Subject: Uncrewed boat for depth surveys

We survey rivers, lakes and harbours, often where a crewed launch can't go. We need a small electric survey boat with one echo sounder that runs planned lines by itself. We would take 100 a year.

Two people carry it from an estate car to the bank. Ready to launch it should weigh no more than 21 kg and, with its tall aerials off, fit 1,250 x 620 x 450 mm. The rated payload is 35 kg, counting battery and instruments, and the boat must also be carried with it.

It must work in 200 mm of water, among weed, and land on gravel. It must steer and hold its heading when almost stopped. We want 1,750 W of installed electrical power in all, most of it for river currents, and four hours at 2 m/s on one charge. Our chargers serve 28.8 V lithium packs; crews swap packs on the bank. Expect fresh and salt water, wind to 15 m/s, chop, and bumps into quay walls at 1 m/s. Enclosures are to be IP67. A flooded boat must not sink.

The operator, up to 1.5 km away, needs a view all round, warning of obstacles ahead, and a way to stop the drives by radio or by hand.

Our 200 kHz transducer is 50 mm across and 30 mm high, with an M16 stem. It must sit flush with the bottom and come out from below.

Works cost should stay under EUR 8,000 with instruments, and tooling under EUR 40,000. The builder is a marine equipment works with general machining, fabrication, plastics and electronics assembly, and the usual outside suppliers of castings, mouldings, laminates, coatings and standard parts.

**Design reasoning**

## What the water and the bank ask for

Three cases size the boat: afloat with 35 kg aboard, carried by hand with the same load, and a bump at 1 m/s. I allow 7 kg for the bare boat, 3.5 kg for electrics and 6 kg for the battery, 16.5 kg in all. For the bump I took a peak of 2 kN at full load, which the check puts in doubt.

## One hull, not two

A catamaran within 620 mm could have hulls about 180 mm wide. The battery would just fit in one, but the electronics would need a bridge between them, with more shells and hatches to seal. A monohull 550 mm wide over its rub strip takes battery and electronics through one hatchway.

Carbon laminate would give the stiffest shells, but at 100 boats a year it means hours of hand work on each. Injection tools for a metre-long hull would use up the tooling money. I therefore vacuum-form hull, deck and hatch in PC-ABS, with mean walls of 2.2, 2 and 3 mm, and trim them on a router. Forming wants draft and rounded corners, so transom and stem lean 3 degrees. The price is a softer deck, which returns in the check.

Hull and deck meet on bonded flanges 10 mm wide, under a rubber strip. Two ABS stringers 10 mm thick and two 3 mm bulkheads, cut from sheet and slotted together, carry the battery, the power plate and the electronics box. At the bow a sintered doubler spreads the bumper's load.

## Thrust in 200 mm of water

One propeller with a rudder steers poorly when stopped. For the same jet speed it also needs twice the area, so an 84 mm duct grows to about 119 mm. That is 35 mm more draught, or a tunnel roof that breathes air. I use two ducted propellers 280 mm apart, of opposite hand, and steer by their difference.

Each motor is rated 1.2 N m at 6,500 rpm: 1.2 x 681 rad/s = 817 W. If 60% reaches the jet through the 60 mm throat, the jet leaves at about 7 m/s and gives about 140 N. One side alone turns the boat with 140 x 0.14 = 20 N m.

An inboard motor would need a rotating seal through the hull. I let a potted outer-rotor motor run flooded, so only a still lead passes the roof, through an O-ring gland. Its iron is 48 mm long at an air-gap radius of 18 mm, so rated torque asks for only 12 kPa of shear. A 608 bearing takes the thrust both ways and a 686 floats. Shaft, key and rotor bell are all 316 steel; the hard-anodised aluminium base carries a zinc anode.

Duct and nozzle are moulded in PA6-GF30: 200 of each a year can carry a small tool. Propellers are sintered in PA12, since 100 of each hand would not; so are the weed guards. The guard's bars leave gaps of 7.6 mm. On flat ground the boat rests on its skegs and forefoot; ASA skids guard the bottom between them where the gravel is uneven.

The duct lies hard on the hull's bottom, held by four M4 screws in blind steel bushes, so no screw hole leads inside. A baffle with a foam seal keeps air at the transom from the intake.

## Power, heat and stopping

A 28.8 V, 45 Ah pack holds 1,296 Wh. Over four hours that is 324 W, of which control and instruments take just under 40 W. At full torque the drives draw about 66 A, through an 80 A fuse, a contactor and a 40 A fuse a side. Each 60 A controller sits on an aluminium plate bonded over a window in its tunnel's roof, with water below.

The stop switch and a transistor held on by the autopilot lie in series with the contactor's coil. Either cuts both drives while positioning and radio stay alive.

## Knowing where it is and what is near

Two satellite antennas stand 864 mm apart fore and aft, which gives heading at standstill. The transducer sits in a turned ABS well on the centreline, ahead of both intakes.

A bought dome camera and a bow radar give the view and the warning. The camera's eye weighs 55 g; even 5 mm out of balance it asks for 0.003 N m, against 0.03 N m from the tilt motor. The pan motor gives 0.05 N m and carries only 85 g on a nearly upright axis.

The video mast unscrews. The data whip folds aft on a friction joint set to about 1.5 N m. Wind at 15 m/s and a 2 g jolt in chop ask for about 0.8 N m.

## One hatchway for everything

The hatchway is 336 x 254 mm, because the electronics box is 248 mm across its lid. Six quarter-turn latches pull 50 N each on a seal 8 mm wide and about 1.19 m round: 300 N / 0.0095 m² = 32 kPa, against 10 kPa under a metre of water. The box is sealed a second time and stands on rubber mounts.

Heavy leads stay aft. Leads from the aft antennas run in clips along the foam blocks. Leads from the foredeck have loops, so that the box can be lifted out.

## Building and servicing

Frames, bushes, glands and foam are bonded into the open hull. The thrusters, built on the bench, go straight up into their tunnels, lead first. Controllers, power plate, electronics and battery tray follow from above. The deck is fitted out separately and bonded on; fuse cover and battery then go in through the hatchway.

Once its lead is unplugged inside, a thruster comes off from below. The lead's plug, 15.9 mm across, passes an 18 mm eye in the duct, so the motor comes out without cutting the lead.

## Check against the brief

Size: met, at 1,111 x 550 mm with the whip up and 381 mm high with both tall aerials off, against 1,250 x 620 x 450 mm.

Mass: my piece-by-piece estimate is 18.9 kg. That is under 21 kg but 2.4 kg over my own allowance, and the ribs and foam called for below may use up the rest; to be confirmed on the scales.

Payload afloat: the bare boat comes to 8.8 kg, so full load is 43.8 kg. I estimate the seam about 18 mm above still water. Up to 2.1 kg of ribs and foam make it 45.9 kg and, over about 0.47 m² of waterline, take 4 to 5 mm of that, which leaves little in chop; to be tested.

Payload carried: missed. The 35 kg put 343 N on the tray, and I estimate that the formed deck reaches its lasting stress at about 200 N. Before release, ribs still to be drawn must lead the handles' pull past the deck's skin into the hull, for the whole 45.9 kg, or 450 N, and the jolts of carrying, and be proved by a loaded lift. The standard outfit's 18.9 kg already pull 185 N, which leaves only about 15 N for jolts. Until then crews must carry the boat with their hands under its hull, not by its handles, and add the heavier load once the boat is afloat.

Shallow water: about 157 mm of draught at full load with ribs and foam, by estimate; to be tested. Lightly loaded, water covers the tunnel roofs by only about 6 mm, so air in the intakes is a risk. This needs a trial at 18.9 kg; if they draw air, tunnels and thrusters must sit lower.

Installed power: met, with two 850 W motors and a 12 V supply good for 3.5 A, about 50 W at the pack: 1,700 + 50 = 1,750 W. The pack itself gives about 1,900 W at full torque.

Pack voltage and swapping: met; 28.8 V, and its 260 x 160 mm lift out through the 336 x 254 mm hatchway.

Four hours at 2 m/s, line keeping, low-speed steering, heading, weed, gravel, salt water, 1.5 km of radio reach, camera view and obstacle warning: to be tested.

Wind and chop: the whip's joint has nearly twice the torque needed by calculation; to be tested.

Bump: probably missed. At 1 m/s 45.9 kg carry 23 J, and the bumper stands only 11 mm ahead of the rub strip. Stopping in that takes 23 / 0.011 = 2.1 kN on average, or about 4.2 kN at the peak if the force rises steadily; I estimate that the stem bears 2.4 kN. Before release the bumper must grow longer and softer, or the stem doubler stronger, and a bump at full load must prove it.

IP67: to be tested at one metre.

Flooded: foam, sealed units and the boat's own material displace about 20 litres, which barely carries the standard outfit; to be tested. With further payload the target is missed, unless that load floats itself. Before release, foam still to be drawn must add at least 43.8 - 20 = about 24 litres of buoyancy, net of its own weight and the ribs', and a boat flooded with all 35 kg aboard must prove it, since the 20 litres are only estimated. Its room has to be worked out, in a deeper hull if need be; with the handles' ribs and the changes at the bow all this may weigh no more than 21 - 18.9 = 2.1 kg.

Stopping by hand: met by the circuit. Stopping by radio: the circuit provides for it; to be tested at 1.5 km.

Transducer: met; it sits flush in a 50.4 mm bore, 31.7 mm deep with its gasket, and comes out downwards.

Cost and tooling: not costed; both must be worked out before release, against EUR 8,000 and EUR 40,000. Formed shells, frames cut from sheet, sintered small runs and only two moulded pieces serve both.

design.py (build123d, millimetres) builds the pieces and their assembly, and ends with product, the parts list, where each made piece names the folder of its shop programs. Its other words: bodies: what moves as one, the first standing still; joins: how the copies of a body hold; joints: a tree, each at 0 in the pose drawn; after: joints that move first; holds_by: the pair that keeps a setting, or hand, or load; stops: copies that meet at the end of a range; cables: drawn only; order: each copy with the way it comes from, and how far; show: about six seconds of the product at work; comes_out: pulls right out; in_place: wound, tied or threaded where it sits; carries: the load of its use; yearly: how many are made in a year; spec: the ratings, loads, sizes and flows of such a product; drives: what moves each axis; tools: tool points with their payload; balances: it walks, flies, swims or balances. Part 1 of 4:

FILE: design.py
"""Single-beam survey boat. x runs forward from the nozzle exits, y to port, z up from the skegs."""

import functools
import math

from build123d import *


# ---- Hull
HULL_WALL, DECK_WALL, HATCH_WALL = 2.2, 2, 3  # mean walls of the formed shells
SEAM_Z, FLANGE, FLANGE_R = 169.5, 10, 1.5  # the bonded faces of the two flanges
STERN_X, BOW_X, HALF_BEAM = 41, 1076, 262
DRAFT = 3  # the transom, the stem and the radar's face lean by this
SHOULDER_X, BOW_R, QUARTER_R = 560, 130, 26  # outline from above
BOTTOM_Z, TRANSOM_Z, KNUCKLE_Z = 38, 51, 117
RUN_X, FORE_X = 262, 545  # the bottom is flat between these
CHINE_Y, KNUCKLE_Y = 216, 259
CHINE_ROUND, KEEL_ROUND, KNUCKLE_R = 7, 14, 8
FOREBODY = [  # x, keel z, chine y and z, knuckle y and z
    (FORE_X, BOTTOM_Z, CHINE_Y, BOTTOM_Z, KNUCKLE_Y, KNUCKLE_Z),
    (605, 36, 212, 42, 258, 117),
    (665, 32, 202, 48, 252, 117),
    (725, 31, 187, 55, 241, 117),
    (785, 34, 167, 63, 225, 117),
    (845, 43, 143, 73, 204, 117),
    (905, 57, 116, 85, 176, 117),
    (965, 77, 87, 98, 142, 118),
    (1025, 99, 58, 112, 104, 124),
    (1085, 122, 30, 129, 64, 138),
]
TUNNEL_HALF, TUNNEL_R, TUNNEL_LIP_R, ROOF_Z, ROOF_END, RAMP_END, RAMP_R = 46, 20, 7, 90, 178, 250, 40
RUB_HEIGHT, RUB_PROUD, RUB_LAP = 9, 3, 4.5
BUMPER_Z, BUMPER_SQUEEZE, BUMPER_STUD, BUMPER_WASHER = 150, 0.8, 18, (12, 6.4, 1.6)
DOUBLER_X, DOUBLER_WALL, DOUBLER_PAD, DOUBLER_RIB_Y, DOUBLER_SHELF = 1036, 3, (28, 8), 13, 22  # behind the bumper: its pad's width and depth from the skin
DRAIN_Z, DRAIN_PLATE = 72, (26, 6)

# ---- Deck
SIDE_LEAN, CHAMFER_LEAN, QUARTER_LEAN, STERN_LEAN, LEDGE, DECK_EDGE_R, ROOT_R = 20, 50, 12, 33, 18, 6, 3
LEDGE_Z, CREASE_Z, AFT_DECK_Z, STERN_FOOT = 220, 250, 243, (40, 186)
HATCH_X, HATCH_SEAT_Z, HATCH_SLOPE = 469, 274.5, 2
CAMERA_X, CAMERA_SEAT_Z, FOREDECK_SLOPE = 849, 307.5, 10.5
NOSE_X, NOSE_Z = 1050, 232
TOWER_KNUCKLE, TOWER_TAPER, TOWER_EDGE_R = (925, 78, 246), (0.24, 0.27), 7  # taper above and below the knuckle
HAUNCH_BROW, HAUNCH_SIDE, HAUNCH_TIP = (741, 0, 301), (765, 93, 299), (917, 80, 240)
HAUNCH_RAKE, HAUNCH_TAPER, HAUNCH_R = 38, 0.41, 18
HANDLE_X, HANDLE_SEAT_Y, HANDLE_Z, HANDLE_LEAN, RECESS_HALF, RECESS_Z, RECESS_SLOPE = 503, 224, 213.5, 8, 112, 196, 14
CHANNEL_Z, CHANNEL_LEAN = 238, 35  # level channel for the two middle antennas
CHANNEL = [(20, -48), (160, -48, 60), (226, -20, 16), (226, 20, 16), (160, 48, 60), (20, 48)]

# ---- Hatch
HATCH_SIZE, HATCH_R, HATCH_HEIGHT, HATCH_GAP, HATCH_BRIM, HATCH_BEVEL = (424, 336), 45, 10.5, 0.5, 3, 22
OPENING, OPENING_R, RIM_WIDTH, RIM_THICK = (336, 254), 12, 10, 8  # the rim is bonded under the deck, and the cams bear on it
SEAL_WIDTH, SEAL_THICK, SEAL_SUNK = 8, 12, 1.9  # soft closed-cell foam, squeezed to 7.5 by 50 N a latch; drawn free, sunk into deck and hatch
LATCH_X, LATCH_IN, LATCH_PAD = 110, 22, (26, 10)  # a spindle's distance from the hatchway's edge; a pad's width and thickness
LUG, LUG_LEAD = (6, 18, 6), (3, 3.5)  # under each pad: thickness, width and height; its chamfer, across and down
LATCHES = [*((end * LATCH_X, side * (OPENING[1] / 2 - LATCH_IN), side * 90) for side in (-1, 1) for end in (-1, 1)),
           *((end * (OPENING[0] / 2 - LATCH_IN), 0, 90 - end * 90) for end in (-1, 1))]  # x, y, and the way that the cam points when shut
LATCH_D, LATCH_FLATS, LATCH_NUT, LATCH_SPINDLE, LATCH_SQUARE = 16, 14, 4.5, 11, 7
CAM_REACH, CAM_HUB, CAM_THICK, CAM_SET = 32, 18, 4, 38  # when shut, the arm stands CAM_SET short of square to the rim
RAMP_WIDTH, RAMP_ARC, RAMP_BEND, RAMP_BEND_R = 13, 60, 18, 5  # the cam's bent wing, whose tip falls 6.5
FLATS_PLAY, FLATS_R = 0.2, 2  # the double-D holes of the latches and of the mast's socket

# ---- Thrusters
THRUSTER_Y, THRUSTER_Z = 140, 44
EXIT_R, EXIT_LENGTH, EXIT_WALL, DUCT_R, BORE_R, DUCT_AFT, DUCT_FORE = 33, 17, 3, 42, 38, 45, 165
MOULD_DRAFT, MOULD_WALL, CONE_END, NOZZLE_GROOVE = 0.6, 2.5, 39, (1.5, 6)
SPIGOT_END, NOZZLE_SCREW_AT, VANE_THICK, VANE_AT, TAIL_CONE_AT = 58, 52, 3, 24, 49
SCREW_ANGLES, STRUT_ANGLES = (30, 150, 270), (90, 210, 330)
NOZZLE_SCREWS = STRUT_ANGLES[1:]  # both clear of the tunnel: nozzle, propeller and rotor come off with the duct in place
GASKET, GASKET_SET = 2, 1.7  # flat rubber, free and squeezed
FOAM_GASKET, FOAM_SET = 3, 2  # the same for the camera's foam rings
WING_AFT, WING_HALF, WING_THICK, WING_R, WING_WASHER = 56, 71, 4, 12, (12, 4.3, 1)  # the duct's flange, which lies on the hull's bottom
WING_RELIEF, LIP_END = 0.3, TUNNEL_HALF + TUNNEL_LIP_R + 3
WING_ROOT_R, WING_LEAN = WING_THICK / 2, 5  # the wings' aft edge leans, and the mould shuts on that slope
WING_SCREWS = [(across, at) for at in (70, 152) for across in (-62, 62)]
BUSH_D, BUSH_NOSE, BUSH_FLANGE, BUSH_LENGTH, BUSH_TAPPED = 8, 1.2, (18, 2), 11, (7.5, 9.5)  # blind, so that no screw hole leads into the hull
BAFFLE_AT, BAFFLE_GAP, TUNNEL_SEAL = 66, 1, (10, 1.6)  # the wall that shuts the tunnel astern of the intake; its seal's thickness and squeeze
POD_AT, HUB_R, LEAD_R, LEAD_BEND, LEAD_D = 133, 24, 17, 19, 6
LEAD_AT, LEAD_SEAT = POD_AT + LEAD_BEND, DUCT_R + 1
GLAND_BORE, GLAND_D, GLAND_FLANGE, GLAND_DEPTH, GLAND_LIP = 16, 21, (28, 2), 12, (14, 2)  # the socket for the motor's lead, in the tunnel's roof
PLUG_BORE, PLUG_GROOVE_AT, PLUG_GROOVE, PLUG_RING = 8, 8.5, 3, (13, 2)  # O-ring 13 x 2, squeezed by a quarter
KEYHOLE_AT, KEYHOLE_D, LEAD_SLOT = 122, 18, 7.4  # astern of the top strut, the lead's plug passes the duct's wall
COLD_X, COLD_WINDOW, COLD_LAP, BLEED_AT, BLEED_D = 101, (58, 30), 7, 76, 4  # the controller's cold plate lies over a window in the roof, and the bleed hole jets on it
SKEG_HALF, RUNNER_HALF, SKEG_KNEE, GUARD_RING, GUARD_SCREW_R, GUARD_HALF, GUARD_TOE = 8, 6, 185, 4, 35, 56, 10
FIN_PITCH, FIN_THICK, FIN_LAP, TIE_AT = 10.1, 2.5, 6, 208  # each bar reaches FIN_LAP above the lower edge of the next one out
FINS = [(SKEG_KNEE, 44), (180, 39), (174, 33), (170, 22), (170, 12)]  # knee and depth under the axis, from the middle outward
CHEEK, CHEEK_HALF, CHEEK_LAND, CHEEK_LEAN = [(57, 4), (58, -8), (85, -17, 90), (156, -20), (159, -2)], 42.6, 2, 11
SKID_LENGTH, SKID_WIDTH, SKID_THICK, SKID_NOSE_R, SKID_CHAMFER = 278, 40, 6, 16, 2.5
AFT_BEARING, FORE_BEARING, PRESS = (6, 13, 5), (8, 22, 7), 0.006  # 686 and 608 on k5 journals, in G7 bores; the 608 takes the thrust both ways, the 686 floats
FORE_BEARING_AT, CIRCLIP_GROOVE = 125, (23, 1.1)  # DIN 472
TUBE_AT, TUBE_D, STATOR_AT, STATOR_D, STATOR_LENGTH, IRON, STATOR_COLLAR = 66, 16, 67, 36, 55, (3, 48), (41, 2.5)  # the iron's start and length
BASE_SPIGOT_D, BASE_SPIGOT, BASE_SCREW_R, BASE_COAT, SEAT_PLAY = 26, 2, 18.5, 0.025, 0.02  # the hard anodising closes a bore by its thickness
ANODE, ANODE_STUD, ANODE_FLAT, ANODE_TAPPED = (7, 10), 5, 23.5, (6.5, 8.5)  # across flats and length; it sits on a flat of the motor base
BELL_AT, BELL_LENGTH, BELL_SPIGOT_D, BELL_SPIGOT, BELL_HOLE_R, FLUSH_D = 55, 10, 41, 3, 14, 6
BELL_HUB_D, BELL_HUB, HUB_AT = 12, 5, 51
ROTOR_D, ROTOR_BORE, ROTOR_END, HUB_END = 44, 37, 118, 121
SHAFT_AT, SHAFT_END, SHAFT_THREAD, SHAFT_D, SHAFT_COLLAR, CLIP_GROOVE = 47.5, 135, 6.5, 8, (10, 4), (6, 0.8)
KEY, KEY_SUNK, KEYWAY = (8, 2), 1.2, (2.02, 1)  # DIN 6885: length and side; its depth in the shaft; the bell's keyway, D10, and its depth
HUB_WALL, BLADES, BLADE_AT, BLADE_R, BLADE_WRAP, PITCH = 4, 2, 92, 37.5, 110, 84

# ---- Deck fittings
HANDLE_BOLTS, HANDLE_PAD, GRIP, GRIP_LENGTH, GRIP_OUT = 180, (37, 29, 8), (21, 15), 124, 41  # 35 behind the grip for the fingers
GRIP_BLEND = 6  # the grip's ends round off into the strap
HANDLE_PLATE = (44, 13, 18)  # length, height above the bolt, and flange under the recess's floor
HANDLE_SINK, BONDED_SEAL = 4, (6.7, 8.25, 11, 1)  # the seal under each bolt's head: lip, ring's bore, outside, thickness
CAMERA_FOOT_R, CAMERA_TOP_R, CAMERA_BASE_HEIGHT, CAMERA_SCREW_R, CAMERA_HOLE = 59.5, 46, 22, 47.5, 50
DOME_R, DOME_Z, EYE_R, CAMERA_EAR_R, CAMERA_EAR_Z = 34, 38.5, 29.5, 43, 7
WINDOW_ARC, WINDOW_Z, WINDOW_THICK = 114, (1, 14), 3
LAMP_ANGLES, LAMP_PORT = [side * angle for side in (-1, 1) for angle in (42, 90, 138)], 8  # the camera's infrared lamps behind the windows
BOW_PUCK_AT, GROUND_PLANE_D, STERN_PUCK_X, RISER_D, RISER_HEIGHT = 143, 82, 126, 78, 15
DOME_ANTENNA_AT, MAST_X, MAST_TOP, MAST_COLLARS = (113, -130), 203, 686, (588, 636, 686)
STUD_D, STUD_HOLE, STUD_GASKET_D, STUD_PLATE_D = 16, 16.5, 26, 44  # M16 x 1.5 studs and the N bulkhead socket, 5/8-24
MAST_FLATS, MAST_FLANGE = 13.5, (34, 5)  # the N bulkhead's two flats; its flange lands on the deck round the gasket
RADAR_SIZE, RADAR_SCREWS = (62, 72, 12.5), (40, 50)
SWITCH_AT, SWITCH_HOLE, VENT_AT = (31, -70), 22.5, (32, -25)  # 22 mm panel switch
BUTTON_AT, BUTTON_HOLE = (31, 10), 19.5  # 19 mm button that switches the boat on and off
WHIP_AT, WHIP_BLOCK, WHIP_PIVOT, WHIP_SCREWS, WHIP_TAPPED = (30, 72), (60, 40, 28), (-1, 28), (-19, 19), (11, 14)
WHIP_LEAN, WHIP_FOLD, WHIP_LENGTH, WHIP_LEAD_AT = 3.5, 90, 509, (29, 124)
KNUCKLE_D, KNUCKLE_TAIL, KNUCKLE_LENGTH, KNUCKLE_FLATS, KNUCKLE_FLAT_END, KNUCKLE_LEAD = 19, 10, 62, 15, 33, 38
KNUCKLE_SOCKET, KNUCKLE_DEPTH, KNUCKLE_LEAD_D, KNUCKLE_GRUB = 10, 27, 4, 52  # the TNC socket's seat and its set screw
TNC_D, TNC_PITCH, TNC_LENGTH, TNC_MOUTH, TNC_PIN = 11.1, 0.907, 9, (8.2, 5), (1.35, 5)  # TNC, 7/16-28: diameter and length of the mouth and of the centre pin
KNUCKLE_BORE, WHIP_POCKET_R, WHIP_POCKET_DEPTH, FRICTION_WASHER = 6.3, 14.5, 15, 1.6
DOWEL, DOWEL_OFF, DOWEL_SUNK, CLAMP_WIDTH = (4, 16), 21, 9, 12  # the dowel keeps the plate under the thumb screw from turning
PLATE, THIN_PLATE = 3, 2  # backing plates; ground plane, power plate and sled
MAST_PLATE = [(100, -44, 8), (160, -44, 60), (226, -20, 16), (226, 20, 16), (160, 44, 60), (100, 44, 8)]
VENT_SEAL, VENT_SEAL_SET = 1.2, 1  # the flat seal under a vent's head, free and squeezed
COLLAR, COLLAR_SET = 3, 2.5  # the switch's rubber collar, free and squeezed

# ---- Inside
BOND = 0.2  # glue line under frames
STRINGER_Y, STRINGER_THICK, STRINGER_X, STRINGER_TOP, STRINGER_STEP = 70, 10, (88, 890), 66, (664, 86)
POWER_STEP = (270, 98)  # the stringers lift the power plate 55 above the bilge
STRINGER_WINDOWS = [(136, 78, 64, 26), (213, 74, 70, 34), (315, 53, 60, 12), (502, 53, 100, 12), (740, 63, 96, 26), (823, 68, 50, 18)]  # x, z, length, height
HOOK_LAP, HOOK_PLAY, HOOK_THICK = 8, 0.4, 7  # power plate and sled slide under hooks, and are screwed down next to the hatchway
BULKHEAD_X, BULKHEAD_THICK, BULKHEAD_TOP, BULKHEAD_NOTCH = (276, 656), 3, 164, (118, 96)
FOAM_X, FOAM_Y, FOAM_TOP = (284, 540), 140, 164
CLIP_X, LANES, CLIP_ROOM = (370, 520), (155, 161, 166), (18, 8)  # three leads run along each foam block
SOUNDER_X, TRANSDUCER_D, TRANSDUCER_HEIGHT, WELL_D, WELL_FLANGE, WELL_TOP = 322, 50, 30, 58, (78, 3), 4
BATTERY_X, BATTERY_SIZE, TRAY_THICK, TRAY_WALL, TRAY_SCREW_X = 502, (260, 160, 95), 2, 16, 143
TRAY_FLARE, TRAY_LIP = 30, 12  # the tabs' flared tops lead the battery in from 8 aside
STRAP_X, STRAP_WIDTH, STRAP_THICK = 75, 25, 1.5
POWER_X, POWER_SIZE, POWER_SCREW_X = 182, (168, 160), 78
CONTROLLER_SIZE, CONTROLLER_EARS = (76, 42, 22), 45
CONTACTOR_AT, CONTACTOR_D, CONTACTOR_HEIGHT, CONTACTOR_EARS = (38, -57), 40, 46, 27
FUSE_AT, FUSE_SIZE, FUSE_EARS, FUSE_COVER, FUSE_CATCH = (38, 15), (64, 100, 12), 45, (80, 13, 1.2), (56, 6, 0.5)  # the cover's length, height and wall; its catches' span, length and barb
FUSE_STUD_D, FUSE_NOTCH, LUG_Z, LUG_REACH, SENSOR_SOCKET = 9, (11.5, 10), 4, 16, (-22, -45)  # each lead's ring lug lies flat on its stud, and leaves through a notch in the cover's side
BOARD_AT, BOARD_SIZE, BOARD_R, BOARD_THICK, BOARD_HOLES, STANDOFF = (-42, 0), (70, 124), 3, 1.6, (60, 96), 8
BOARD_SOCKETS = {"supply": (-14, 54), "main": (-28, 32), "port": (-28, 18), "switch": (-26, -8), "starboard": (-28, -34), "coil": (11, -56), "leak": (-3, -55),
                 "box": (13, 56), "signals": (0, 53), "current": (6, -6)}
PEG_D, SOCKET_PEGS = 3.2, {"coil": (8.6, 0), "switch": (2.1, -6.5), "main": (0, -6.5)}  # the three Mini-Universal MATE-N-LOK sockets' pegs, from their middles
FUSE_STUDS = {"in": (22, 32), "fused": (-22, 32), "bus": (-22, 16), "port": (-22, 0), "starboard": (-22, -16), "board": (-22, -32),
              "port minus": (22, 0), "starboard minus": (22, -16), "minus": (22, -32)}
BOX_X, BOX_SIZE, BOX_WALL, BOX_R, BOX_FLOOR_R, BOX_FLANGE, BOX_FOOTPRINT, MOUNT_HEIGHT = 790, (176, 220, 60), 2.5, 14, 6, 14, (154, 172), 15
LID_THICK, LID_GASKET, LID_SPACER, SEALING_WASHER = 1.5, 6, (6, 4), (9, 4.3, 1.8)  # the spacers set the foam's squeeze
SLED_X, SLED_WIDTH, SLED_WINDOW, SLED_SCREW_X = (-120, 88), 192, (180, 128), -113
BOX_ENTRY_Z, MODULE_HEIGHT, BOX_VENT = 42, 13, (1, -73)
BOX_ENTRIES = {"transducer": (-1, -86), "stern puck": (-1, -46), "4G": (-1, -20), "mast": (-1, 20), "whip": (-1, 46), "power": (-1, 86),
               "bow puck": (1, -46), "radar": (1, 20), "camera": (1, 46)}  # wall, y
MODULES = {"Sounder": ((-45, -69), (56, 66)), "Router": ((-45, 0), (56, 66)), "Radio": ((-45, 69), (54, 60)),
           "Receiver": ((45, -69), (46, 70)), "Autopilot": ((45, 0), (56, 56)), "Computer": ((45, 69), (56, 65))}  # place, size
HUB_BOARD, HUB_SCREWS, FAN_SCREWS = (32, 164), [(12, -77), (-12, 77)], [(-12, -12), (12, 12)]  # between the modules; it gives each its supply, and carries the fan
HUB_SOCKETS = {"Receiver": -62, "Sounder": -52, "Router": -40, "Autopilot": -28, "fan": 24, "radar": 32, "camera": 40, "Computer": 48, "power": 57, "Radio": 66}  # y
INSERT_D, CLINCH_D = {3: 4, 4: 5}, {3: 4.2, 4: 5.4}  # holes for heat-set inserts, and for clinch standoffs and nuts
CLEAR = {3: 3.4, 4: 4.5, 5: 5.5, 6: 6.6, 10: 10.2, 12: 12.2}

UP, DOWN = (Align.CENTER, Align.CENTER, Align.MIN), (Align.CENTER, Align.CENTER, Align.MAX)
SIDES = (-1, 1)  # starboard, port
FLIP = Rot(180, 0, 0)


def sin(degrees):
    return math.sin(math.radians(degrees))


def cos(degrees):
    return math.cos(math.radians(degrees))


def tan(degrees):
    return math.tan(math.radians(degrees))


def sloping(x, z, slope):
    """A seat on the centreline whose normal leans forward from upright by slope."""
    return Plane((x, 0, z), (cos(slope), 0, -sin(slope)), (sin(slope), 0, cos(slope)))


def height_on(seat, x):
    return seat.origin.Z - (x - seat.origin.X) * seat.z_dir.X / seat.z_dir.Z


def polar(radius, angle):
    return radius * cos(angle), radius * sin(angle)


def corners_of(size):
    return [(x * size[0] / 2, y * size[1] / 2) for x in SIDES for y in SIDES]


# ---- Seats: z points out of the boat
HATCH_SEAT = sloping(HATCH_X, HATCH_SEAT_Z, HATCH_SLOPE)
FOREDECK = sloping(CAMERA_X, CAMERA_SEAT_Z, FOREDECK_SLOPE)
NOSE = sloping(NOSE_X, NOSE_Z, 90 - DRAFT)
STERN = sloping(*STERN_FOOT, STERN_LEAN - 90)
BUMPER = sloping(BOW_X - (SEAM_Z - BUMPER_Z) * tan(DRAFT), BUMPER_Z, 90 + DRAFT).location
DRAIN = sloping(STERN_X + (SEAM_Z - DRAIN_Z) * tan(DRAFT), DRAIN_Z, -90 - DRAFT).location
HANDLE_SEATS = [Plane((HANDLE_X, s * HANDLE_SEAT_Y, HANDLE_Z), (-s, 0, 0), (0, s * cos(HANDLE_LEAN), sin(HANDLE_LEAN))) for s in SIDES]
THRUSTERS = [Plane((0, s * THRUSTER_Y, THRUSTER_Z), (0, 1, 0), (1, 0, 0)).location for s in SIDES]
ROOFS = [Pos(0, s * THRUSTER_Y, ROOF_Z) for s in SIDES]
RUN_SLOPE = math.degrees(math.atan((TRANSOM_Z - BOTTOM_Z) / (RUN_X - STERN_X + 10)))
RUN = Plane((0, BOTTOM_Z - THRUSTER_Z, RUN_X), (1, 0, 0), (0, -cos(RUN_SLOPE), -sin(RUN_SLOPE)))  # the hull's bottom, as a thruster sees it


def run_y(at):
    return RUN.origin.Y + (RUN_X - at) * tan(RUN_SLOPE)


WING_SEATS = [Plane((across, run_y(at), at), RUN.x_dir, RUN.z_dir).location for across, at in WING_SCREWS]
BOW_PUCK, STERN_PUCK = FOREDECK.location * Pos(BOW_PUCK_AT, 0), Pos(STERN_PUCK_X, 0, CHANNEL_Z)
MAST, DOME_ANTENNA = Pos(MAST_X, 0, CHANNEL_Z), Pos(*DOME_ANTENNA_AT, AFT_DECK_Z)
SWITCH, BUTTON, VENT, WHIP_SEAT, WHIP_LEAD = (STERN.location * Pos(*at) for at in (SWITCH_AT, BUTTON_AT, VENT_AT, WHIP_AT, WHIP_LEAD_AT))
CAMERA_SCREWS = [polar(CAMERA_SCREW_R, angle) for angle in (0, 120, 240)]
CAMERA_EARS = [polar(CAMERA_EAR_R, angle) for angle in (60, 180, 300)]
HANDLE_HOLES = [(end * HANDLE_BOLTS / 2, 0) for end in SIDES]

DECK_HOLES = {  # diameter: places on the outer skin
    CLEAR[4]: [*(FOREDECK.location * Pos(*at) for at in CAMERA_SCREWS), *(NOSE.location * Pos(*at) for at in corners_of(RADAR_SCREWS))],
    CLEAR[5]: [WHIP_SEAT * Pos(at, 0) for at in WHIP_SCREWS],
    CLEAR[6]: [seat.location * Pos(*at) for seat in HANDLE_SEATS for at in HANDLE_HOLES],
    CLEAR[10]: [WHIP_LEAD], CLEAR[12]: [VENT], SWITCH_HOLE: [SWITCH], BUTTON_HOLE: [BUTTON],
    STUD_HOLE: [BOW_PUCK, STERN_PUCK, DOME_ANTENNA, NOSE.location],
}
HULL_HOLES = {
    BUSH_D + 2 * BOND: [thruster * seat for thruster in THRUSTERS for seat in WING_SEATS],
    CLEAR[6]: [BUMPER], CLEAR[12]: [DRAIN],
}


# ================================================================ Shapes that several pieces share
def outline(corners, inset=0):
    """A face through corners (u, v) or (u, v, radius), drawn in by inset."""
    with BuildSketch() as sketch:
        Polygon(*[c[:2] for c in corners], align=None)
        for u, v, radius in (c for c in corners if len(c) == 3):
            fillet(sketch.vertices().sort_by_distance((u, v, 0))[0], radius)
        if inset:
            offset(amount=-inset, kind=Kind.INTERSECTION)
    face = sketch.face()
    return face if face.normal_at().Z > 0 else -face


def turned(profile):
    """A solid of revolution about z through corners (r, z) or (r, z, radius)."""
    with BuildPart() as part:
        with BuildSketch(Plane.XZ):
            add(outline(profile))
        revolve(axis=Axis.Z)
    return part.part


def ring(outer, inner, height):
    with BuildPart() as part:
        with BuildSketch():
            Circle(outer / 2)
            Circle(inner / 2, mode=Mode.SUBTRACT)
        extrude(amount=height)
    return part.part


def plate(size, radius, thickness, holes, centre=(0, 0)):
    """A flat piece with round corners; holes: (places, diameter)."""
    with BuildPart() as part:
        with BuildSketch():
            with Locations(centre):
                RectangleRounded(*size, radius)
            for places, d in holes:
                with Locations(*places):
                    Circle(d / 2, mode=Mode.SUBTRACT)
        extrude(amount=thickness)
    return part.part


def double_d(flats):
    """The panel hole for a barrel of 16 with two flats, which face along y."""
    with BuildSketch() as hole:
        Circle(STUD_HOLE / 2)
        Rectangle(2 * STUD_HOLE, flats + FLATS_PLAY, mode=Mode.INTERSECT)
        fillet(hole.vertices().filter_by(lambda v: abs(v.Y) > 1), FLATS_R)
    return hole.sketch


def with_flats(barrel, flats, top):
    """A threaded barrel with two flats, which face along y and end at the height top."""
    with BuildPart() as part:
        add(barrel)
        with Locations(*[(0, side * (flats / 2 + 1), top) for side in SIDES]):
            Box(STUD_D, 2, 2 * STUD_D, align=DOWN, mode=Mode.SUBTRACT)
    return part.part


def creases(part, where, angle=10):
    """The edges of a part at which two faces meet at an angle."""
    normals = {}
    for face in part.faces():
        for edge in face.edges():
            if where(middle := edge @ 0.5):
                normals.setdefault(edge, []).append(face.normal_at(middle))
    return [edge for edge, pair in normals.items() if len(pair) == 2 and pair[0].get_angle(pair[1]) > angle]


def facet(point, normal, inset):
    return Plane(point, z_dir=normal).offset(-inset)


def plan(inset, z=0, stern=None, quarter=None):
    """The boat's outline from above, inset from the sheer line, at height z."""
    run = BOW_X - BOW_R - SHOULDER_X
    sweep_r = (run**2 + HALF_BEAM**2 - BOW_R**2) / (2 * (HALF_BEAM - BOW_R))
    turn = math.degrees(math.asin(run / (sweep_r - BOW_R)))
    x, y, r = STERN_X + inset if stern is None else stern, HALF_BEAM - inset, quarter or QUARTER_R - inset
    with BuildLine(Plane.XY.offset(z)) as line:
        Line((x, y - r), (x, r - y))
        CenterArc((x + r, r - y), r, 180, 90)
        Line((x + r, -y), (SHOULDER_X, -y))
        CenterArc((SHOULDER_X, sweep_r - HALF_BEAM), sweep_r - inset, -90, turn)
        CenterArc((BOW_X - BOW_R, 0), BOW_R - inset, turn - 90, 180 - 2 * turn)
        CenterArc((SHOULDER_X, HALF_BEAM - sweep_r), sweep_r - inset, 90 - turn, turn)
        Line((SHOULDER_X, y), (x + r, y))
        CenterArc((x + r, y - r), r, 90, 90)
    return Face(line.wire())


# ================================================================ Hull and deck
def station(rows, k, inset):
    """The hull's section at row k: keel, round chines and flared sides, which run on past the knuckle."""

    def corners(row):
        x, keel, chine_y, chine_z, knuckle_y, knuckle_z = row
        chine, knuckle = Vector(x, chine_y, chine_z), Vector(x, knuckle_y, knuckle_z)
        return [Vector(x, 0, keel), chine, knuckle + (knuckle - chine).normalized() * 40]

    here, before, after = (corners(rows[min(max(k + step, 0), len(rows) - 1)]) for step in (0, -1, 1))
    bottom, side = ((b - a).normalized().cross(Vector(1, 0, 0)) for a, b in zip(here, here[1:]))
    outward = [(Vector(0, 0, -1), bottom), ((bottom + side).normalized(), side), (side, side)]
    points = []
    for point, a, b, (way, normal) in zip(here, before, after, outward):
        rake = normal.dot(b - a) / (b.X - a.X) if rows[k][0] > FORE_X else 0
        points.append(point - way * (inset * math.hypot(1, rake) / way.dot(normal)))
    keel, chine, top = points
    along, up = (chine - keel).normalized(), (top - chine).normalized()
    leg = CHINE_ROUND - inset * tan(along.get_angle(up) / 2)
    port = [keel + along * KEEL_ROUND, chine - along * leg, chine, chine + up * leg, top, Vector(top.X, top.Y, 2 * SEAM_Z)]
    starboard = [Vector(p.X, -p.Y, p.Z) for p in port]
    with BuildLine() as line:
        Bezier(starboard[0], keel, port[0])
        for p in (port, starboard):
            Line(p[0], p[1])
            Bezier(p[1], p[2], p[3])
            Polyline(p[3], p[4], p[5])
        Line(port[5], starboard[5])
    return Face(line.wire())


@functools.cache
def hull_body(inset):
    """The hull as a solid, inset from its outer skin; it stands 5 above the seam."""
    flare = (KNUCKLE_Y - CHINE_Y) / (KNUCKLE_Z - BOTTOM_Z)
    transom = (STERN_X - 10, TRANSOM_Z, CHINE_Y + (TRANSOM_Z - BOTTOM_Z) * flare, TRANSOM_Z, KNUCKLE_Y, KNUCKLE_Z)
    afterbody = [transom, (RUN_X, *FOREBODY[0][1:]), FOREBODY[0]]
    with BuildPart() as topsides:
        loft([plan(inset + (SEAM_Z - z) * tan(DRAFT), z) for z in (20, SEAM_Z + 5)], ruled=True)
    with BuildPart() as tunnel:  # houses a thruster's upper half and leads water to it
        with BuildSketch(Plane.XZ):
            foot = RAMP_END + BOTTOM_Z * (RAMP_END - ROOF_END) / (ROOF_Z - BOTTOM_Z)
            add(outline([(0, 0), (foot, 0), (ROOF_END, ROOF_Z, RAMP_R), (0, ROOF_Z)], -inset))
        extrude(amount=2 * TUNNEL_HALF, both=True)
        for side in SIDES:
            split(bisect_by=facet((0, side * TUNNEL_HALF, THRUSTER_Z), (0, side, tan(DRAFT)), -inset), keep=Keep.BOTTOM)
        fillet(creases(tunnel.part, lambda p: p.X > 1 and p.Z > 1), TUNNEL_R + inset)
    with BuildPart() as body:
        loft([station(afterbody, k, inset) for k in range(len(afterbody))], ruled=True)
        loft([station(FOREBODY, k, inset) for k in range(len(FOREBODY))])
        add(topsides.part, mode=Mode.INTERSECT)
        fillet(creases(body.part, lambda p: p.Z < SEAM_Z), KNUCKLE_R - inset)
        with Locations(*[(0, side * THRUSTER_Y) for side in SIDES]):
            add(tunnel.part, mode=Mode.SUBTRACT)
        fillet(creases(body.part, lambda p: p.Z < KNUCKLE_Z - 10 and p.X < RUN_X), TUNNEL_LIP_R - inset)
    return body.part


LOWER_TIER = [(0, 100), (1100, 100), (1100, 182), (898, 239, 20), (832, LEDGE_Z, 400), (0, LEDGE_Z)]
UPPER_TIER = [(0, 100), (960, 100), (960, 215), (795, height_on(HATCH_SEAT, 795), 600), (252, height_on(HATCH_SEAT, 252), 190), (148, AFT_DECK_Z, 35), (0, AFT_DECK_Z)]
NOSE_FOOT, NOSE_BROW = NOSE.from_local_coords((45, 0)), NOSE.from_local_coords((-38.5, 0))
TOWER = [(720, NOSE_FOOT.Z), (NOSE_FOOT.X, NOSE_FOOT.Z), (NOSE_BROW.X, height_on(FOREDECK, NOSE_BROW.X)), (764, height_on(FOREDECK, 764), 58), (720, 281, 12)]


@functools.cache
def deck_body(inset):
    """The deck as a solid, inset from its outer skin; it reaches 5 below the seam."""

    def tier(z, step):
        side = inset / cos(SIDE_LEAN) + (z - SEAM_Z - DECK_WALL) * tan(SIDE_LEAN)
        stern = STERN_X - 4 + inset + (z - SEAM_Z) * tan(QUARTER_LEAN)
        return plan(side + step, z, stern + step / 2, QUARTER_R + FLANGE - inset)

    with BuildPart() as lower:  # side band up to the ledge, which sweeps up and then falls to the bow
        loft([tier(z, 0) for z in (SEAM_Z - 5, CREASE_Z)], ruled=True)
        with BuildSketch(Plane.XZ):
            add(outline(LOWER_TIER, inset))
        extrude(amount=2 * HALF_BEAM, both=True, mode=Mode.INTERSECT)
        fillet(creases(lower.part, lambda p: p.Z > SEAM_Z), DECK_EDGE_R - inset)
    with BuildPart() as upper:  # upper band, chamfer and the top that carries the hatch
        extra = tan(CHAMFER_LEAN) - tan(SIDE_LEAN)
        crease, top = CREASE_Z - inset * (1 / cos(CHAMFER_LEAN) - 1 / cos(SIDE_LEAN)) / extra, CREASE_Z + 40
        loft([tier(LEDGE_Z - 10, LEDGE), tier(crease, LEDGE), tier(top, LEDGE + (top - crease) * extra)], ruled=True)
        with BuildSketch(Plane.XZ):
            add(outline(UPPER_TIER, inset))
        extrude(amount=2 * HALF_BEAM, both=True, mode=Mode.INTERSECT)
        fillet(creases(upper.part, lambda p: p.Z > LEDGE_Z), DECK_EDGE_R - inset)
    with BuildPart() as tower:  # raised foredeck, with a knuckle that runs up to the radar's face
        with BuildSketch(Plane.XZ):
            add(outline(TOWER, inset))
        extrude(amount=HALF_BEAM, both=True)
        x, y, z = TOWER_KNUCKLE
        for side in SIDES:
            for taper, lean in zip(TOWER_TAPER, (SIDE_LEAN, DRAFT + 1)):
                split(bisect_by=facet((x, side * y, z), (taper, side, tan(lean)), inset), keep=Keep.BOTTOM)
        fillet(creases(tower.part, lambda p: p.Z > NOSE_FOOT.Z + 10, 30), TOWER_EDGE_R - inset)
    with BuildPart() as haunch:  # the foredeck's sloping skirt
        with Locations((HAUNCH_SIDE[0], 0, LEDGE_Z + 8)):
            Box(400, 2 * HALF_BEAM, 100, align=UP)
        split(bisect_by=facet(HAUNCH_BROW, (-tan(HAUNCH_RAKE), 0, 1), inset), keep=Keep.BOTTOM)
        split(bisect_by=facet(HAUNCH_BROW, (0, 0, 1), inset), keep=Keep.BOTTOM)
        for side in SIDES:
            for (x, y, z), (fore, out, up) in ((HAUNCH_TIP, (1, 0.6, 0.45)), (HAUNCH_SIDE, (HAUNCH_TAPER, 1, 1))):
                split(bisect_by=facet((x, side * y, z), (fore, side * out, up), inset), keep=Keep.BOTTOM)
        fillet(creases(haunch.part, lambda p: LEDGE_Z + 20 < p.Z < z - 10 and abs(p.Y) > 1), HAUNCH_R - inset)
        split(bisect_by=FOREDECK.offset(-10), keep=Keep.BOTTOM)
    with BuildPart() as recess:  # seat of the starboard handle
        with Locations((HANDLE_X, -HANDLE_SEAT_Y - 15, HANDLE_Z + 10)):
            Box(460, 70, 100)
        split(bisect_by=HANDLE_SEATS[0].offset(-inset), keep=Keep.TOP)
        split(bisect_by=facet((HANDLE_X, -HANDLE_SEAT_Y, RECESS_Z), (0, -tan(RECESS_SLOPE), 1), inset), keep=Keep.TOP)
        for end in SIDES:
            split(bisect_by=facet((HANDLE_X + end * RECESS_HALF, -HANDLE_SEAT_Y, RECESS_Z + 6), (-end * 0.65, -0.55, 0.75), inset), keep=Keep.TOP)
        fillet(creases(recess.part, lambda p: p.Y > -HALF_BEAM - 15 and p.Z < CREASE_Z), DECK_EDGE_R + inset)
    with BuildPart() as channel:
        for rise in (0, 45):
            with BuildSketch(Plane.XY.offset(CHANNEL_Z - inset + rise)):
                add(outline(CHANNEL, -inset * tan(45 - CHANNEL_LEAN / 2) - rise * tan(CHANNEL_LEAN)))
        loft(ruled=True)
        fillet(channel.edges().group_by(Axis.Z)[0], ROOT_R + 1 + inset)
    with BuildPart() as body:
        add(lower.part)
        for raised in (upper, tower):
            add(raised.part)
            fillet(creases(body.part, lambda p: p.Z > SEAM_Z, 20), ROOT_R + inset)
        add(channel.part, mode=Mode.SUBTRACT)
        fillet(creases(body.part, lambda p: p.Z > CHANNEL_Z and p.X < HATCH_X, 20), DECK_EDGE_R - 1 - inset)
        split(bisect_by=STERN.offset(-inset), keep=Keep.BOTTOM)
        add([recess.part, recess.part.mirror(Plane.XZ)], mode=Mode.SUBTRACT)
        fillet(creases(body.part, lambda p: p.Z > SEAM_Z and p.X < STERN_PUCK_X, 15), DECK_EDGE_R - inset)
        fillet(creases(body.part, lambda p: SEAM_Z < p.Z < LEDGE_Z - 3, 25), DECK_EDGE_R - inset)
        add(haunch.part)
    return body.part


def roof_openings():
    """In each tunnel's roof: the window under a cold plate, and the hole for a motor's gland."""
    with BuildSketch() as openings:
        with Locations(*[(COLD_X, side * THRUSTER_Y) for side in SIDES]):
            RectangleRounded(*COLD_WINDOW, 8)
        with Locations(*[(LEAD_AT, side * THRUSTER_Y) for side in SIDES]):
            Circle(GLAND_D / 2 + BOND)
    return openings.sketch


def make_hull():
    with BuildPart() as hull:
        add(hull_body(0))
        extrude(plan(-FLANGE, SEAM_Z), amount=HULL_WALL, dir=(0, 0, -1))
        split(bisect_by=Plane.XY.offset(SEAM_Z), keep=Keep.BOTTOM)
        fillet(hull.faces().filter_by(lambda f: abs(f.center().Z - SEAM_Z + HULL_WALL) < 0.01)[0].inner_wires()[0].edges(), FLANGE_R)
        add(hull_body(HULL_WALL), mode=Mode.SUBTRACT)
        with BuildSketch(Plane.XY.offset(ROOF_Z)):
            add(roof_openings())
        extrude(amount=2 * HULL_WALL, mode=Mode.SUBTRACT)
        for d, places in {**HULL_HOLES, WELL_D + 2 * BOND: [Pos(SOUNDER_X, 0, BOTTOM_Z)]}.items():
            with Locations(*places):
                Hole(d / 2, 2 * HULL_WALL)
    return hull.part


def make_deck():
    with BuildPart() as deck:
        add(deck_body(0))
        extrude(plan(-FLANGE, SEAM_Z), amount=DECK_WALL, dir=(0, 0, 1))
        split(bisect_by=Plane.XY.offset(SEAM_Z), keep=Keep.TOP)
        fillet(deck.faces().filter_by(lambda f: abs(f.center().Z - SEAM_Z - DECK_WALL) < 0.01)[0].inner_wires()[0].edges(), FLANGE_R)
        add(deck_body(DECK_WALL), mode=Mode.SUBTRACT)
        with BuildSketch(Plane.XY.offset(CREASE_Z)):  # hatchway, and the hole under the camera
            with Locations((HATCH_X, 0)):
                RectangleRounded(*OPENING, OPENING_R)
            with Locations((CAMERA_X, 0)):
                Circle(CAMERA_HOLE / 2)
        extrude(amount=100, mode=Mode.SUBTRACT)
        with BuildSketch(MAST):
            add(double_d(MAST_FLATS))
        extrude(amount=-2 * DECK_WALL, mode=Mode.SUBTRACT)
        for d, places in DECK_HOLES.items():
            with Locations(*places):
                Hole(d / 2, 2 * DECK_WALL)
    return deck.part


def make_rub_strip():
    with BuildPart() as strip:  # a U section over both flanges
        extrude(plan(-FLANGE - RUB_PROUD, -RUB_HEIGHT / 2), amount=RUB_HEIGHT, dir=(0, 0, 1))
        fillet(strip.edges().group_by(Axis.Z)[0] + strip.edges().group_by(Axis.Z)[-1], RUB_PROUD - 0.5)
        extrude(plan(RUB_LAP - FLANGE, -RUB_HEIGHT), amount=2 * RUB_HEIGHT, dir=(0, 0, 1), mode=Mode.SUBTRACT)
        extrude(plan(-FLANGE, -HULL_WALL), amount=HULL_WALL + DECK_WALL, dir=(0, 0, 1), mode=Mode.SUBTRACT)
    return strip.part


def make_bumper():
    return turned([(0, -BUMPER_STUD), (2.4, -BUMPER_STUD), (3, 0.6 - BUMPER_STUD), (3, -BUMPER_SQUEEZE), (13.5, -BUMPER_SQUEEZE), (13.5, 7, 1.5), (8, 7), (11.5, 11, 3), (11.5, 25, 10), (0, 25)])


def make_stem_doubler():
    """Bonded to stem and bottom; its two knees and its shelf lead a bump on the bumper into the bottom and the seam."""
    top, (pad, depth) = SEAM_Z - 1, DOUBLER_PAD
    with BuildPart() as hollow:
        add(hull_body(HULL_WALL + BOND + DOUBLER_WALL))
        with BuildSketch(*[Plane.XZ.offset(side * DOUBLER_RIB_Y) for side in SIDES]):  # knees
            add(outline([(DOUBLER_X, 0), (BOW_X, 0), (BOW_X, top), (BOW_X - DOUBLER_SHELF, top), (DOUBLER_X, KNUCKLE_Z)]))
        extrude(amount=DOUBLER_WALL / 2, both=True, mode=Mode.SUBTRACT)
        with Locations((BOW_X, 0, top)):  # shelf
            Box(2 * DOUBLER_SHELF, HALF_BEAM, 2 * DOUBLER_WALL, mode=Mode.SUBTRACT)
        with Locations(BUMPER):  # flat pad for the washer
            Box(2 * pad, pad, depth, align=DOWN, mode=Mode.SUBTRACT)
    with BuildPart() as doubler:
        add(hull_body(HULL_WALL + BOND))
        with Locations((DOUBLER_X, 0, top)):
            Box(BOW_R, HALF_BEAM, top, align=(Align.MIN, Align.CENTER, Align.MAX), mode=Mode.INTERSECT)
        add(hollow.part, mode=Mode.SUBTRACT)
        with Locations(BUMPER):
            Hole(CLEAR[6] / 2, depth + 1)
    return doubler.part


def make_drain_plate():
    return ring(DRAIN_PLATE[0], 12, DRAIN_PLATE[1])  # M12 x 1


def skid_outline():
    half = SKID_WIDTH / 2
    return outline([(0, -half), (SKID_LENGTH, -half, SKID_NOSE_R), (SKID_LENGTH, half, SKID_NOSE_R), (0, half)])


def make_skid():
    with BuildPart() as skid:
        with BuildSketch():
            add(skid_outline())
        extrude(amount=SKID_THICK)
        chamfer([e for e in skid.edges().group_by(Axis.Z)[0] if e.center().X > 1], SKID_CHAMFER)
    return skid.part


# ================================================================ Hatch
def hatch_body(inset):
    """The hatch's raised panel as a solid; it reaches down to inset below the brim's top."""
    rise = HATCH_HEIGHT - HATCH_GAP - HATCH_WALL
    slope = HATCH_BEVEL / rise
    with BuildPart() as body:
        for z in (HATCH_GAP + HATCH_WALL - inset, HATCH_HEIGHT - inset):
            step = HATCH_BRIM + (z + inset * math.hypot(1, 1 / slope) - HATCH_GAP - HATCH_WALL) * slope
            with BuildSketch(Plane.XY.offset(z)):
                RectangleRounded(HATCH_SIZE[0] - 2 * step, HATCH_SIZE[1] - 2 * step, HATCH_R - step)
        loft(ruled=True)
    return body.part


def make_hatch():
    with BuildPart() as hatch:
        with BuildSketch(Plane.XY.offset(HATCH_GAP)):
            RectangleRounded(*HATCH_SIZE, HATCH_R)
        extrude(amount=HATCH_WALL)
        add(hatch_body(0))
        add(hatch_body(HATCH_WALL), mode=Mode.SUBTRACT)
        with BuildSketch(Plane.XY.offset(HATCH_HEIGHT)):  # the flats set each latch square to its rim
            with Locations(*[Location((x, y), angle) for x, y, angle in LATCHES]):
                add(double_d(LATCH_FLATS))
        extrude(amount=-2 * HATCH_WALL, mode=Mode.SUBTRACT)
    return hatch.part


def frame(inner, radius, width, thickness):
    with BuildPart() as part:
        with BuildSketch():
            RectangleRounded(inner[0] + 2 * width, inner[1] + 2 * width, radius + width)
            RectangleRounded(*inner, radius, mode=Mode.SUBTRACT)
        extrude(amount=thickness)
    return part.part


def make_hatch_rim():
    return frame(OPENING, OPENING_R, RIM_WIDTH, RIM_THICK)


def make_hatch_seal():
    return frame([side + 2 for side in OPENING], OPENING_R + 1, SEAL_WIDTH, SEAL_THICK)


def make_latch_pad():
    """Carries a latch's pull out to the seal; the six lugs centre the hatch in its hatchway before it meets the seal."""
    half, edge, (thick, width, height) = LATCH_PAD[0] / 2, LATCH_IN - 1, LUG
    with BuildPart() as pad:
        with BuildSketch():
            add(outline([(0, -half), (edge, -half, 3), (edge, half, 3), (0, half)]))
            Circle(half)
            add(double_d(LATCH_FLATS + FLATS_PLAY), mode=Mode.SUBTRACT)
        extrude(amount=LATCH_PAD[1])
        with BuildSketch(Plane.XZ):
            add(outline([(edge - thick, 0), (edge, 0), (edge, LUG_LEAD[1] - height), (edge - LUG_LEAD[0], -height), (edge - thick, -height)]))
        extrude(amount=width / 2, both=True)
    return pad.part


LATCH_LENGTH = HATCH_HEIGHT + DECK_WALL + RIM_THICK  # from the hatch's top to the cam


def make_latch_housing():
    r = LATCH_SPINDLE / 2 + 0.1
    barrel = turned([(r, -LATCH_LENGTH + 0.1), (LATCH_D / 2, -LATCH_LENGTH + 0.1), (LATCH_D / 2, 0), (12, 0), (11.5, 1), (r + 1, 1), (r + 1, -2), (r, -2)])
    return with_flats(barrel, LATCH_FLATS, 0)


def make_latch_spindle():
    r = LATCH_SPINDLE / 2
    with BuildPart() as spindle:
        add(turned([(0, -LATCH_LENGTH), (r, -LATCH_LENGTH), (r, -2), (r + 1, -2), (r + 1, 1), (0, 1)]))
        with Locations((0, 0, -LATCH_LENGTH)):
            Box(LATCH_SQUARE, LATCH_SQUARE, CAM_THICK - 0.2, align=DOWN)
        with Locations((0, 0, -LATCH_LENGTH - CAM_THICK)):
            Cylinder(2, 8, align=UP, mode=Mode.SUBTRACT)
        with Locations((0, 0, 1)):  # slot for a screwdriver
            Box(10, 2, 2.5, align=DOWN, mode=Mode.SUBTRACT)
    return spindle.part


RAMP_ROOT = [math.sqrt(r**2 - (CAM_HUB / 2) ** 2) for r in (CAM_REACH - RAMP_WIDTH, CAM_REACH)]  # where the wing leaves the arm's side


def cam_arm():
    with BuildSketch() as arm:
        Rectangle(CAM_REACH, CAM_HUB, align=(Align.MIN, Align.CENTER))
        Circle(CAM_REACH, mode=Mode.INTERSECT)
        fillet(arm.vertices().group_by(Axis.Y)[0].sort_by(Axis.X)[-1], 2)
        Circle(CAM_HUB / 2)
        Rectangle(LATCH_SQUARE + 0.2, LATCH_SQUARE + 0.2, rotation=CAM_SET, mode=Mode.SUBTRACT)
    return arm.sketch


def cam_wing():
    with BuildSketch() as wing:
        SlotArc(Edge.make_circle(CAM_REACH - RAMP_WIDTH / 2, start_angle=0, end_angle=RAMP_ARC), RAMP_WIDTH)
        split(bisect_by=Plane.ZX.offset(CAM_HUB / 2), keep=Keep.TOP)
    return wing.sketch


def make_latch_cam():
    """Its face z = 0 bears under the rim. The bent wing runs in first and draws the hatch down with about 1.1 N m; the flat arm holds it over the last 24 degrees."""
    bend, (inner, outer) = Axis((0, CAM_HUB / 2, CAM_THICK + RAMP_BEND_R), (1, 0, 0)), RAMP_ROOT
    with BuildPart() as cam:
        extrude(cam_arm(), amount=CAM_THICK, dir=(0, 0, 1))
        with BuildSketch(Plane.XZ.offset(-CAM_HUB / 2)):
            with Locations((inner, 0)):
                Rectangle(outer - inner, CAM_THICK, align=(Align.MIN, Align.MIN))
        revolve(axis=bend, revolution_arc=RAMP_BEND)
        extrude(cam_wing().rotate(bend, RAMP_BEND), amount=CAM_THICK, dir=(0, -sin(RAMP_BEND), cos(RAMP_BEND)))
    return cam.part


# ================================================================ Thrusters
def radial(angle, radius, at):
    """A place on a thruster whose z points away from the axis."""
    return Rot(0, 0, angle) * Pos(radius, 0, at) * Rot(0, 90, 0)


def drafted(length):
    return length * tan(MOULD_DRAFT)


def bore_r(at):
    """The duct's bore is narrowest at the motor's seat, and opens to both ends."""
    return BORE_R + drafted(abs(at - POD_AT))


def peg(radius, start, end):
    """A boss or core pin along z that narrows from start to end."""
    return turned([(0, start), (radius, start), (radius - drafted(abs(end - start)), end), (0, end)])


def strut(angle, half, end, nose):
    """A radial rib that narrows from the motor's seat forward."""
    tip = half - drafted(end - POD_AT)
    with BuildPart() as part:
        with BuildSketch(Plane.YZ.rotated((0, 0, angle)).offset(LEAD_R - 3)):
            add(outline([(-half, POD_AT), (half, POD_AT), (tip, end, nose), (-tip, end, nose)]))
        extrude(amount=BORE_R + 4 - LEAD_R)
    return part.part

def tunnel_section(inset):
    """The tunnel's section at the baffle, with its two lips, drawn in by inset."""
    sill, roof = run_y(BAFFLE_AT), ROOF_Z - THRUSTER_Z
    port = [(LIP_END, sill - WING_THICK), (LIP_END, sill), (TUNNEL_HALF - sill * tan(DRAFT), sill, TUNNEL_LIP_R), (TUNNEL_HALF - roof * tan(DRAFT), roof, TUNNEL_R)]
    return outline([*port, *[(-c[0], *c[1:]) for c in port[::-1]]], inset)


LEAD_BOSS = Pos(0, LEAD_SEAT, LEAD_AT) * Rot(-90, 0, 0)
NOZZLE_SPIGOT_R, NOZZLE_SCREW_R, BASE_SCREW_AT = BORE_R + 0.7, DUCT_R - 0.2, POD_AT + 4
POD = [(0, POD_AT), (HUB_R, POD_AT), (HUB_R - drafted(17), POD_AT + 17, 20), (9, DUCT_FORE - 1, 12), (0, DUCT_FORE - 1)]
WING_EDGE = facet((0, run_y(WING_AFT) - WING_THICK, WING_AFT), (0, tan(WING_LEAN), -1), 0)
BORE = [(bore_r(DUCT_AFT) + 0.8, DUCT_AFT), (bore_r(DUCT_AFT + 0.8), DUCT_AFT + 0.8), (BORE_R, POD_AT), (bore_r(DUCT_FORE), DUCT_FORE)]


def duct_hollows():
    """What is cored from aft: the nose pod round its three bosses, the way for the motor's lead, and the guard's bosses."""
    inner, boss = HUB_R - MOULD_WALL, BASE_SCREW_R - BASE_SPIGOT_D / 2 - 0.1  # the bosses centre the motor's spigot
    with BuildPart() as hollows:
        add(turned([(0, POD_AT), (inner, POD_AT), (inner - drafted(16), POD_AT + 16, 17.5), (8, DUCT_FORE - 1 - MOULD_WALL, 9.5), (0, DUCT_FORE - 1 - MOULD_WALL)]))
        with Locations(*[polar(BASE_SCREW_R, angle) for angle in SCREW_ANGLES]):
            add(peg(boss + drafted(DUCT_FORE - POD_AT), DUCT_FORE, POD_AT), mode=Mode.SUBTRACT)
        add(strut(STRUT_ANGLES[0], LEAD_D / 2 + 1.2, LEAD_AT + 4.5, 1))
        add(peg(BORE_R, POD_AT, DUCT_FORE), mode=Mode.INTERSECT)
        with Locations(*[polar(GUARD_SCREW_R, angle) for angle in STRUT_ANGLES[1:]]):
            add(peg(2.2, POD_AT, DUCT_FORE - 7.5))
    return hollows.part


def wing_roots(part):
    """The corners that run fore and aft between the wings and the duct's side."""
    return creases(part, lambda p: abs(p.X) < TUNNEL_HALF and abs(p.Y) < 2 * WING_THICK and abs(p.Z - (WING_AFT + DUCT_FORE) / 2) < WING_R)


def duct_moulding():
    with BuildPart() as wings:
        with BuildSketch(Plane.XZ):
            with Locations((0, (WING_AFT + DUCT_FORE) / 2)):
                RectangleRounded(2 * WING_HALF, DUCT_FORE - WING_AFT, WING_R)
        extrude(amount=3 * WING_THICK, both=True)
        split(bisect_by=RUN, keep=Keep.TOP)
        split(bisect_by=RUN.offset(WING_THICK), keep=Keep.BOTTOM)
        split(bisect_by=WING_EDGE, keep=Keep.BOTTOM)
        with Locations(RUN):  # they bear round the bushes, clear of the tunnel's lips
            Box(2 * LIP_END, 2 * RUN_X, 2 * WING_RELIEF, mode=Mode.SUBTRACT)
    with BuildPart() as baffle:  # with its seal it keeps the air at the transom from the intake
        with BuildSketch(Plane.XY.offset(BAFFLE_AT)):
            add(tunnel_section(BAFFLE_GAP))
        extrude(amount=2 * MOULD_WALL)
        for end, at in zip(SIDES, (BAFFLE_AT, BAFFLE_AT + MOULD_WALL + 1)):
            split(bisect_by=facet((0, 0, at), (0, tan(MOULD_DRAFT), end), 0), keep=Keep.BOTTOM)
    with BuildPart() as duct:
        with BuildSketch(Plane.ZY):  # cheeks
            add(outline(CHEEK))
        extrude(amount=CHEEK_HALF + 2, both=True)
        for side in SIDES:
            split(bisect_by=facet((side * CHEEK_HALF, -CHEEK_LAND, 0), (side, -tan(CHEEK_LEAN), 0), 0), keep=Keep.BOTTOM)
        with Locations((0, 0, DUCT_AFT)):
            Cylinder(DUCT_R, DUCT_FORE - DUCT_AFT, align=UP, rotation=(0, 0, 90))
        add(wings.part)
        fillet(wing_roots(duct.part), WING_ROOT_R)
        add(baffle.part)
        with Locations(LEAD_BOSS):  # pushes the lead's plug home in the roof
            add(peg(GLAND_BORE / 2, -5, 0))
        for side in SIDES:  # the skeg's two rails
            with BuildSketch(Plane.ZY.offset(side * (SKEG_HALF - MOULD_WALL / 2))):
                add(outline([(DUCT_AFT + 0.5, -DUCT_R + 1.5), (DUCT_AFT + 4, -THRUSTER_Z), (DUCT_FORE, -THRUSTER_Z), (DUCT_FORE, -DUCT_R + 1.5)]))
            extrude(amount=MOULD_WALL / 2, both=True)
        add(turned([(0, DUCT_AFT), *BORE, (0, DUCT_FORE)]), mode=Mode.SUBTRACT)
        add(turned(POD))
        add([strut(STRUT_ANGLES[0], 6.5, LEAD_AT + 7.5, 3.5), *(strut(angle, 1.6, DUCT_FORE - 2, 1) for angle in STRUT_ANGLES[1:])])
        with Locations(*[polar(GUARD_SCREW_R, angle) for angle in STRUT_ANGLES]):
            add(peg(4.5, POD_AT, DUCT_FORE))
        add(duct_hollows(), mode=Mode.SUBTRACT)
        with Locations(*[(*polar(GUARD_SCREW_R, angle), DUCT_FORE) for angle in STRUT_ANGLES]):
            Cylinder(INSERT_D[3] / 2, 5.5, align=DOWN, mode=Mode.SUBTRACT)
        with Locations(*[(*polar(BASE_SCREW_R, angle), 0) for angle in SCREW_ANGLES]):
            add(peg(3.4, DUCT_FORE, BASE_SCREW_AT), mode=Mode.SUBTRACT)
            Cylinder(CLEAR[3] / 2, BASE_SCREW_AT, align=UP, mode=Mode.SUBTRACT)
        with BuildSketch(LEAD_BOSS):  # keyhole: as the motor is drawn aft, its lead runs along the slot and the plug drops through the eye
            with Locations((0, (LEAD_AT - KEYHOLE_AT) / 2)):
                SlotCenterToCenter(LEAD_AT - KEYHOLE_AT, LEAD_SLOT, rotation=90)
            with Locations((0, LEAD_AT - KEYHOLE_AT)):
                Circle(KEYHOLE_D / 2)
        extrude(amount=-8, taper=MOULD_DRAFT, mode=Mode.SUBTRACT)
    return duct.part


SINK_D, PILOT_D = 7.2, BUSH_D + 0.6  # the countersinks for the nozzle's screws, and for the bushes' noses
BLEED = radial(STRUT_ANGLES[0], DUCT_R, BLEED_AT)


def make_duct():
    with BuildPart() as duct:
        add(duct_moulding())
        with Locations(*[radial(angle, DUCT_R, NOZZLE_SCREW_AT) for angle in NOZZLE_SCREWS]):
            CounterSinkHole(CLEAR[3] / 2, SINK_D / 2, 6, 90)
        with Locations(*[seat * FLIP for seat in WING_SEATS]):
            CounterSinkHole(CLEAR[4] / 2, PILOT_D / 2, WING_THICK + 1, 90)
        with Locations(BLEED):
            Hole(BLEED_D / 2, 6)
    return duct.part


def make_tunnel_seal():
    """Drawn free, sunk into the tunnel's walls."""
    thick, squeeze = TUNNEL_SEAL
    with BuildPart() as seal:
        with BuildSketch():
            add(tunnel_section(-squeeze))
            with Locations((0, run_y(BAFFLE_AT))):
                Rectangle(2 * TUNNEL_HALF + 5, ROOF_Z, align=(Align.CENTER, Align.MIN), mode=Mode.INTERSECT)
            Circle(DUCT_R, mode=Mode.SUBTRACT)
        extrude(amount=thick)
    return seal.part


THROAT_R, MOUTH_R, TAIL_R = EXIT_R - EXIT_WALL, NOZZLE_SPIGOT_R - MOULD_WALL, HUB_R - 2
VANE_RIDGE = [(THROAT_R - 1.5, EXIT_LENGTH), (TAIL_R + 1, TAIL_CONE_AT)]  # the mould parts here, and the vanes are thickest
NOZZLE_HOLE_DEPTH, NOZZLE_BOSS = 7, (1.9, 8)  # an insert's boss: height inside the wall, and width


def nozzle_moulding():
    (groove, sunk), spigot_tip = NOZZLE_GROOVE, NOZZLE_SPIGOT_R - drafted(SPIGOT_END - DUCT_AFT)
    rake = drafted((TAIL_CONE_AT - EXIT_LENGTH) / (VANE_RIDGE[0][0] - VANE_RIDGE[1][0]))
    with BuildPart() as vane:  # straightens the jet and carries the tail cone
        with BuildSketch(Plane.XZ):
            Polygon((9, VANE_AT), (THROAT_R + 1, EXIT_LENGTH - 1.5), (MOUTH_R + 1, CONE_END - 6), (MOUTH_R + 1, TAIL_CONE_AT), (9, TAIL_CONE_AT), align=None)
        extrude(amount=VANE_THICK, both=True)
        for side, end in corners_of((2, 2)):
            split(bisect_by=facet((VANE_RIDGE[0][0], side * VANE_THICK / 2, EXIT_LENGTH), (end * rake, side, end * drafted(1)), 0), keep=Keep.BOTTOM)
    with BuildPart() as boss:
        with BuildSketch(Plane.XY.offset(SPIGOT_END - 2)):
            with Locations((MOUTH_R + 0.6, 0)):
                Rectangle(NOZZLE_BOSS[0] + 0.6, NOZZLE_BOSS[1], align=(Align.MAX, Align.CENTER))
        extrude(amount=EXIT_LENGTH - SPIGOT_END + 2, taper=-MOULD_DRAFT)
        add(turned([(0, EXIT_LENGTH), (THROAT_R + 1, EXIT_LENGTH), (MOUTH_R + 1, CONE_END - 6), (MOUTH_R + 1, SPIGOT_END), (0, SPIGOT_END)]), mode=Mode.INTERSECT)
    with BuildPart() as nozzle:
        add(turned([(THROAT_R + drafted(EXIT_LENGTH), 0), (EXIT_R - drafted(EXIT_LENGTH), 0), (EXIT_R, EXIT_LENGTH, 10), (DUCT_R - 0.1, CONE_END, 25), (DUCT_R, DUCT_AFT),
                    (NOZZLE_SPIGOT_R + groove, DUCT_AFT), (NOZZLE_SPIGOT_R + groove - 0.2, DUCT_AFT - sunk), (NOZZLE_SPIGOT_R + drafted(sunk), DUCT_AFT - sunk),
                    (spigot_tip, SPIGOT_END - 0.6), (spigot_tip - 0.6, SPIGOT_END), (MOUTH_R + 0.5, SPIGOT_END), (MOUTH_R, SPIGOT_END - 3), (MOUTH_R - 0.3, CONE_END - 8, 12), (THROAT_R, EXIT_LENGTH)]))
        with PolarLocations(0, len(STRUT_ANGLES), STRUT_ANGLES[0]):
            add(vane.part)
        with Locations(*[Rot(0, 0, angle) for angle in NOZZLE_SCREWS]):
            add(boss.part)
        add(turned([(0, 10), (4, 10, 4), (TAIL_R - 1, TAIL_CONE_AT - 7, 30), (TAIL_R, TAIL_CONE_AT), (0, TAIL_CONE_AT)]))
        add(turned([(0, 13), (2.6, 13, 1.5), (TAIL_R - 1 - MOULD_WALL, TAIL_CONE_AT - 6.5, 28), (TAIL_R - MOULD_WALL, TAIL_CONE_AT), (0, TAIL_CONE_AT)]), mode=Mode.SUBTRACT)
    return nozzle.part


def make_nozzle():
    with BuildPart() as nozzle:
        add(nozzle_moulding())
        with Locations(*[radial(angle, NOZZLE_SPIGOT_R, NOZZLE_SCREW_AT) for angle in NOZZLE_SCREWS]):
            Hole(INSERT_D[3] / 2, NOZZLE_HOLE_DEPTH)
    return nozzle.part
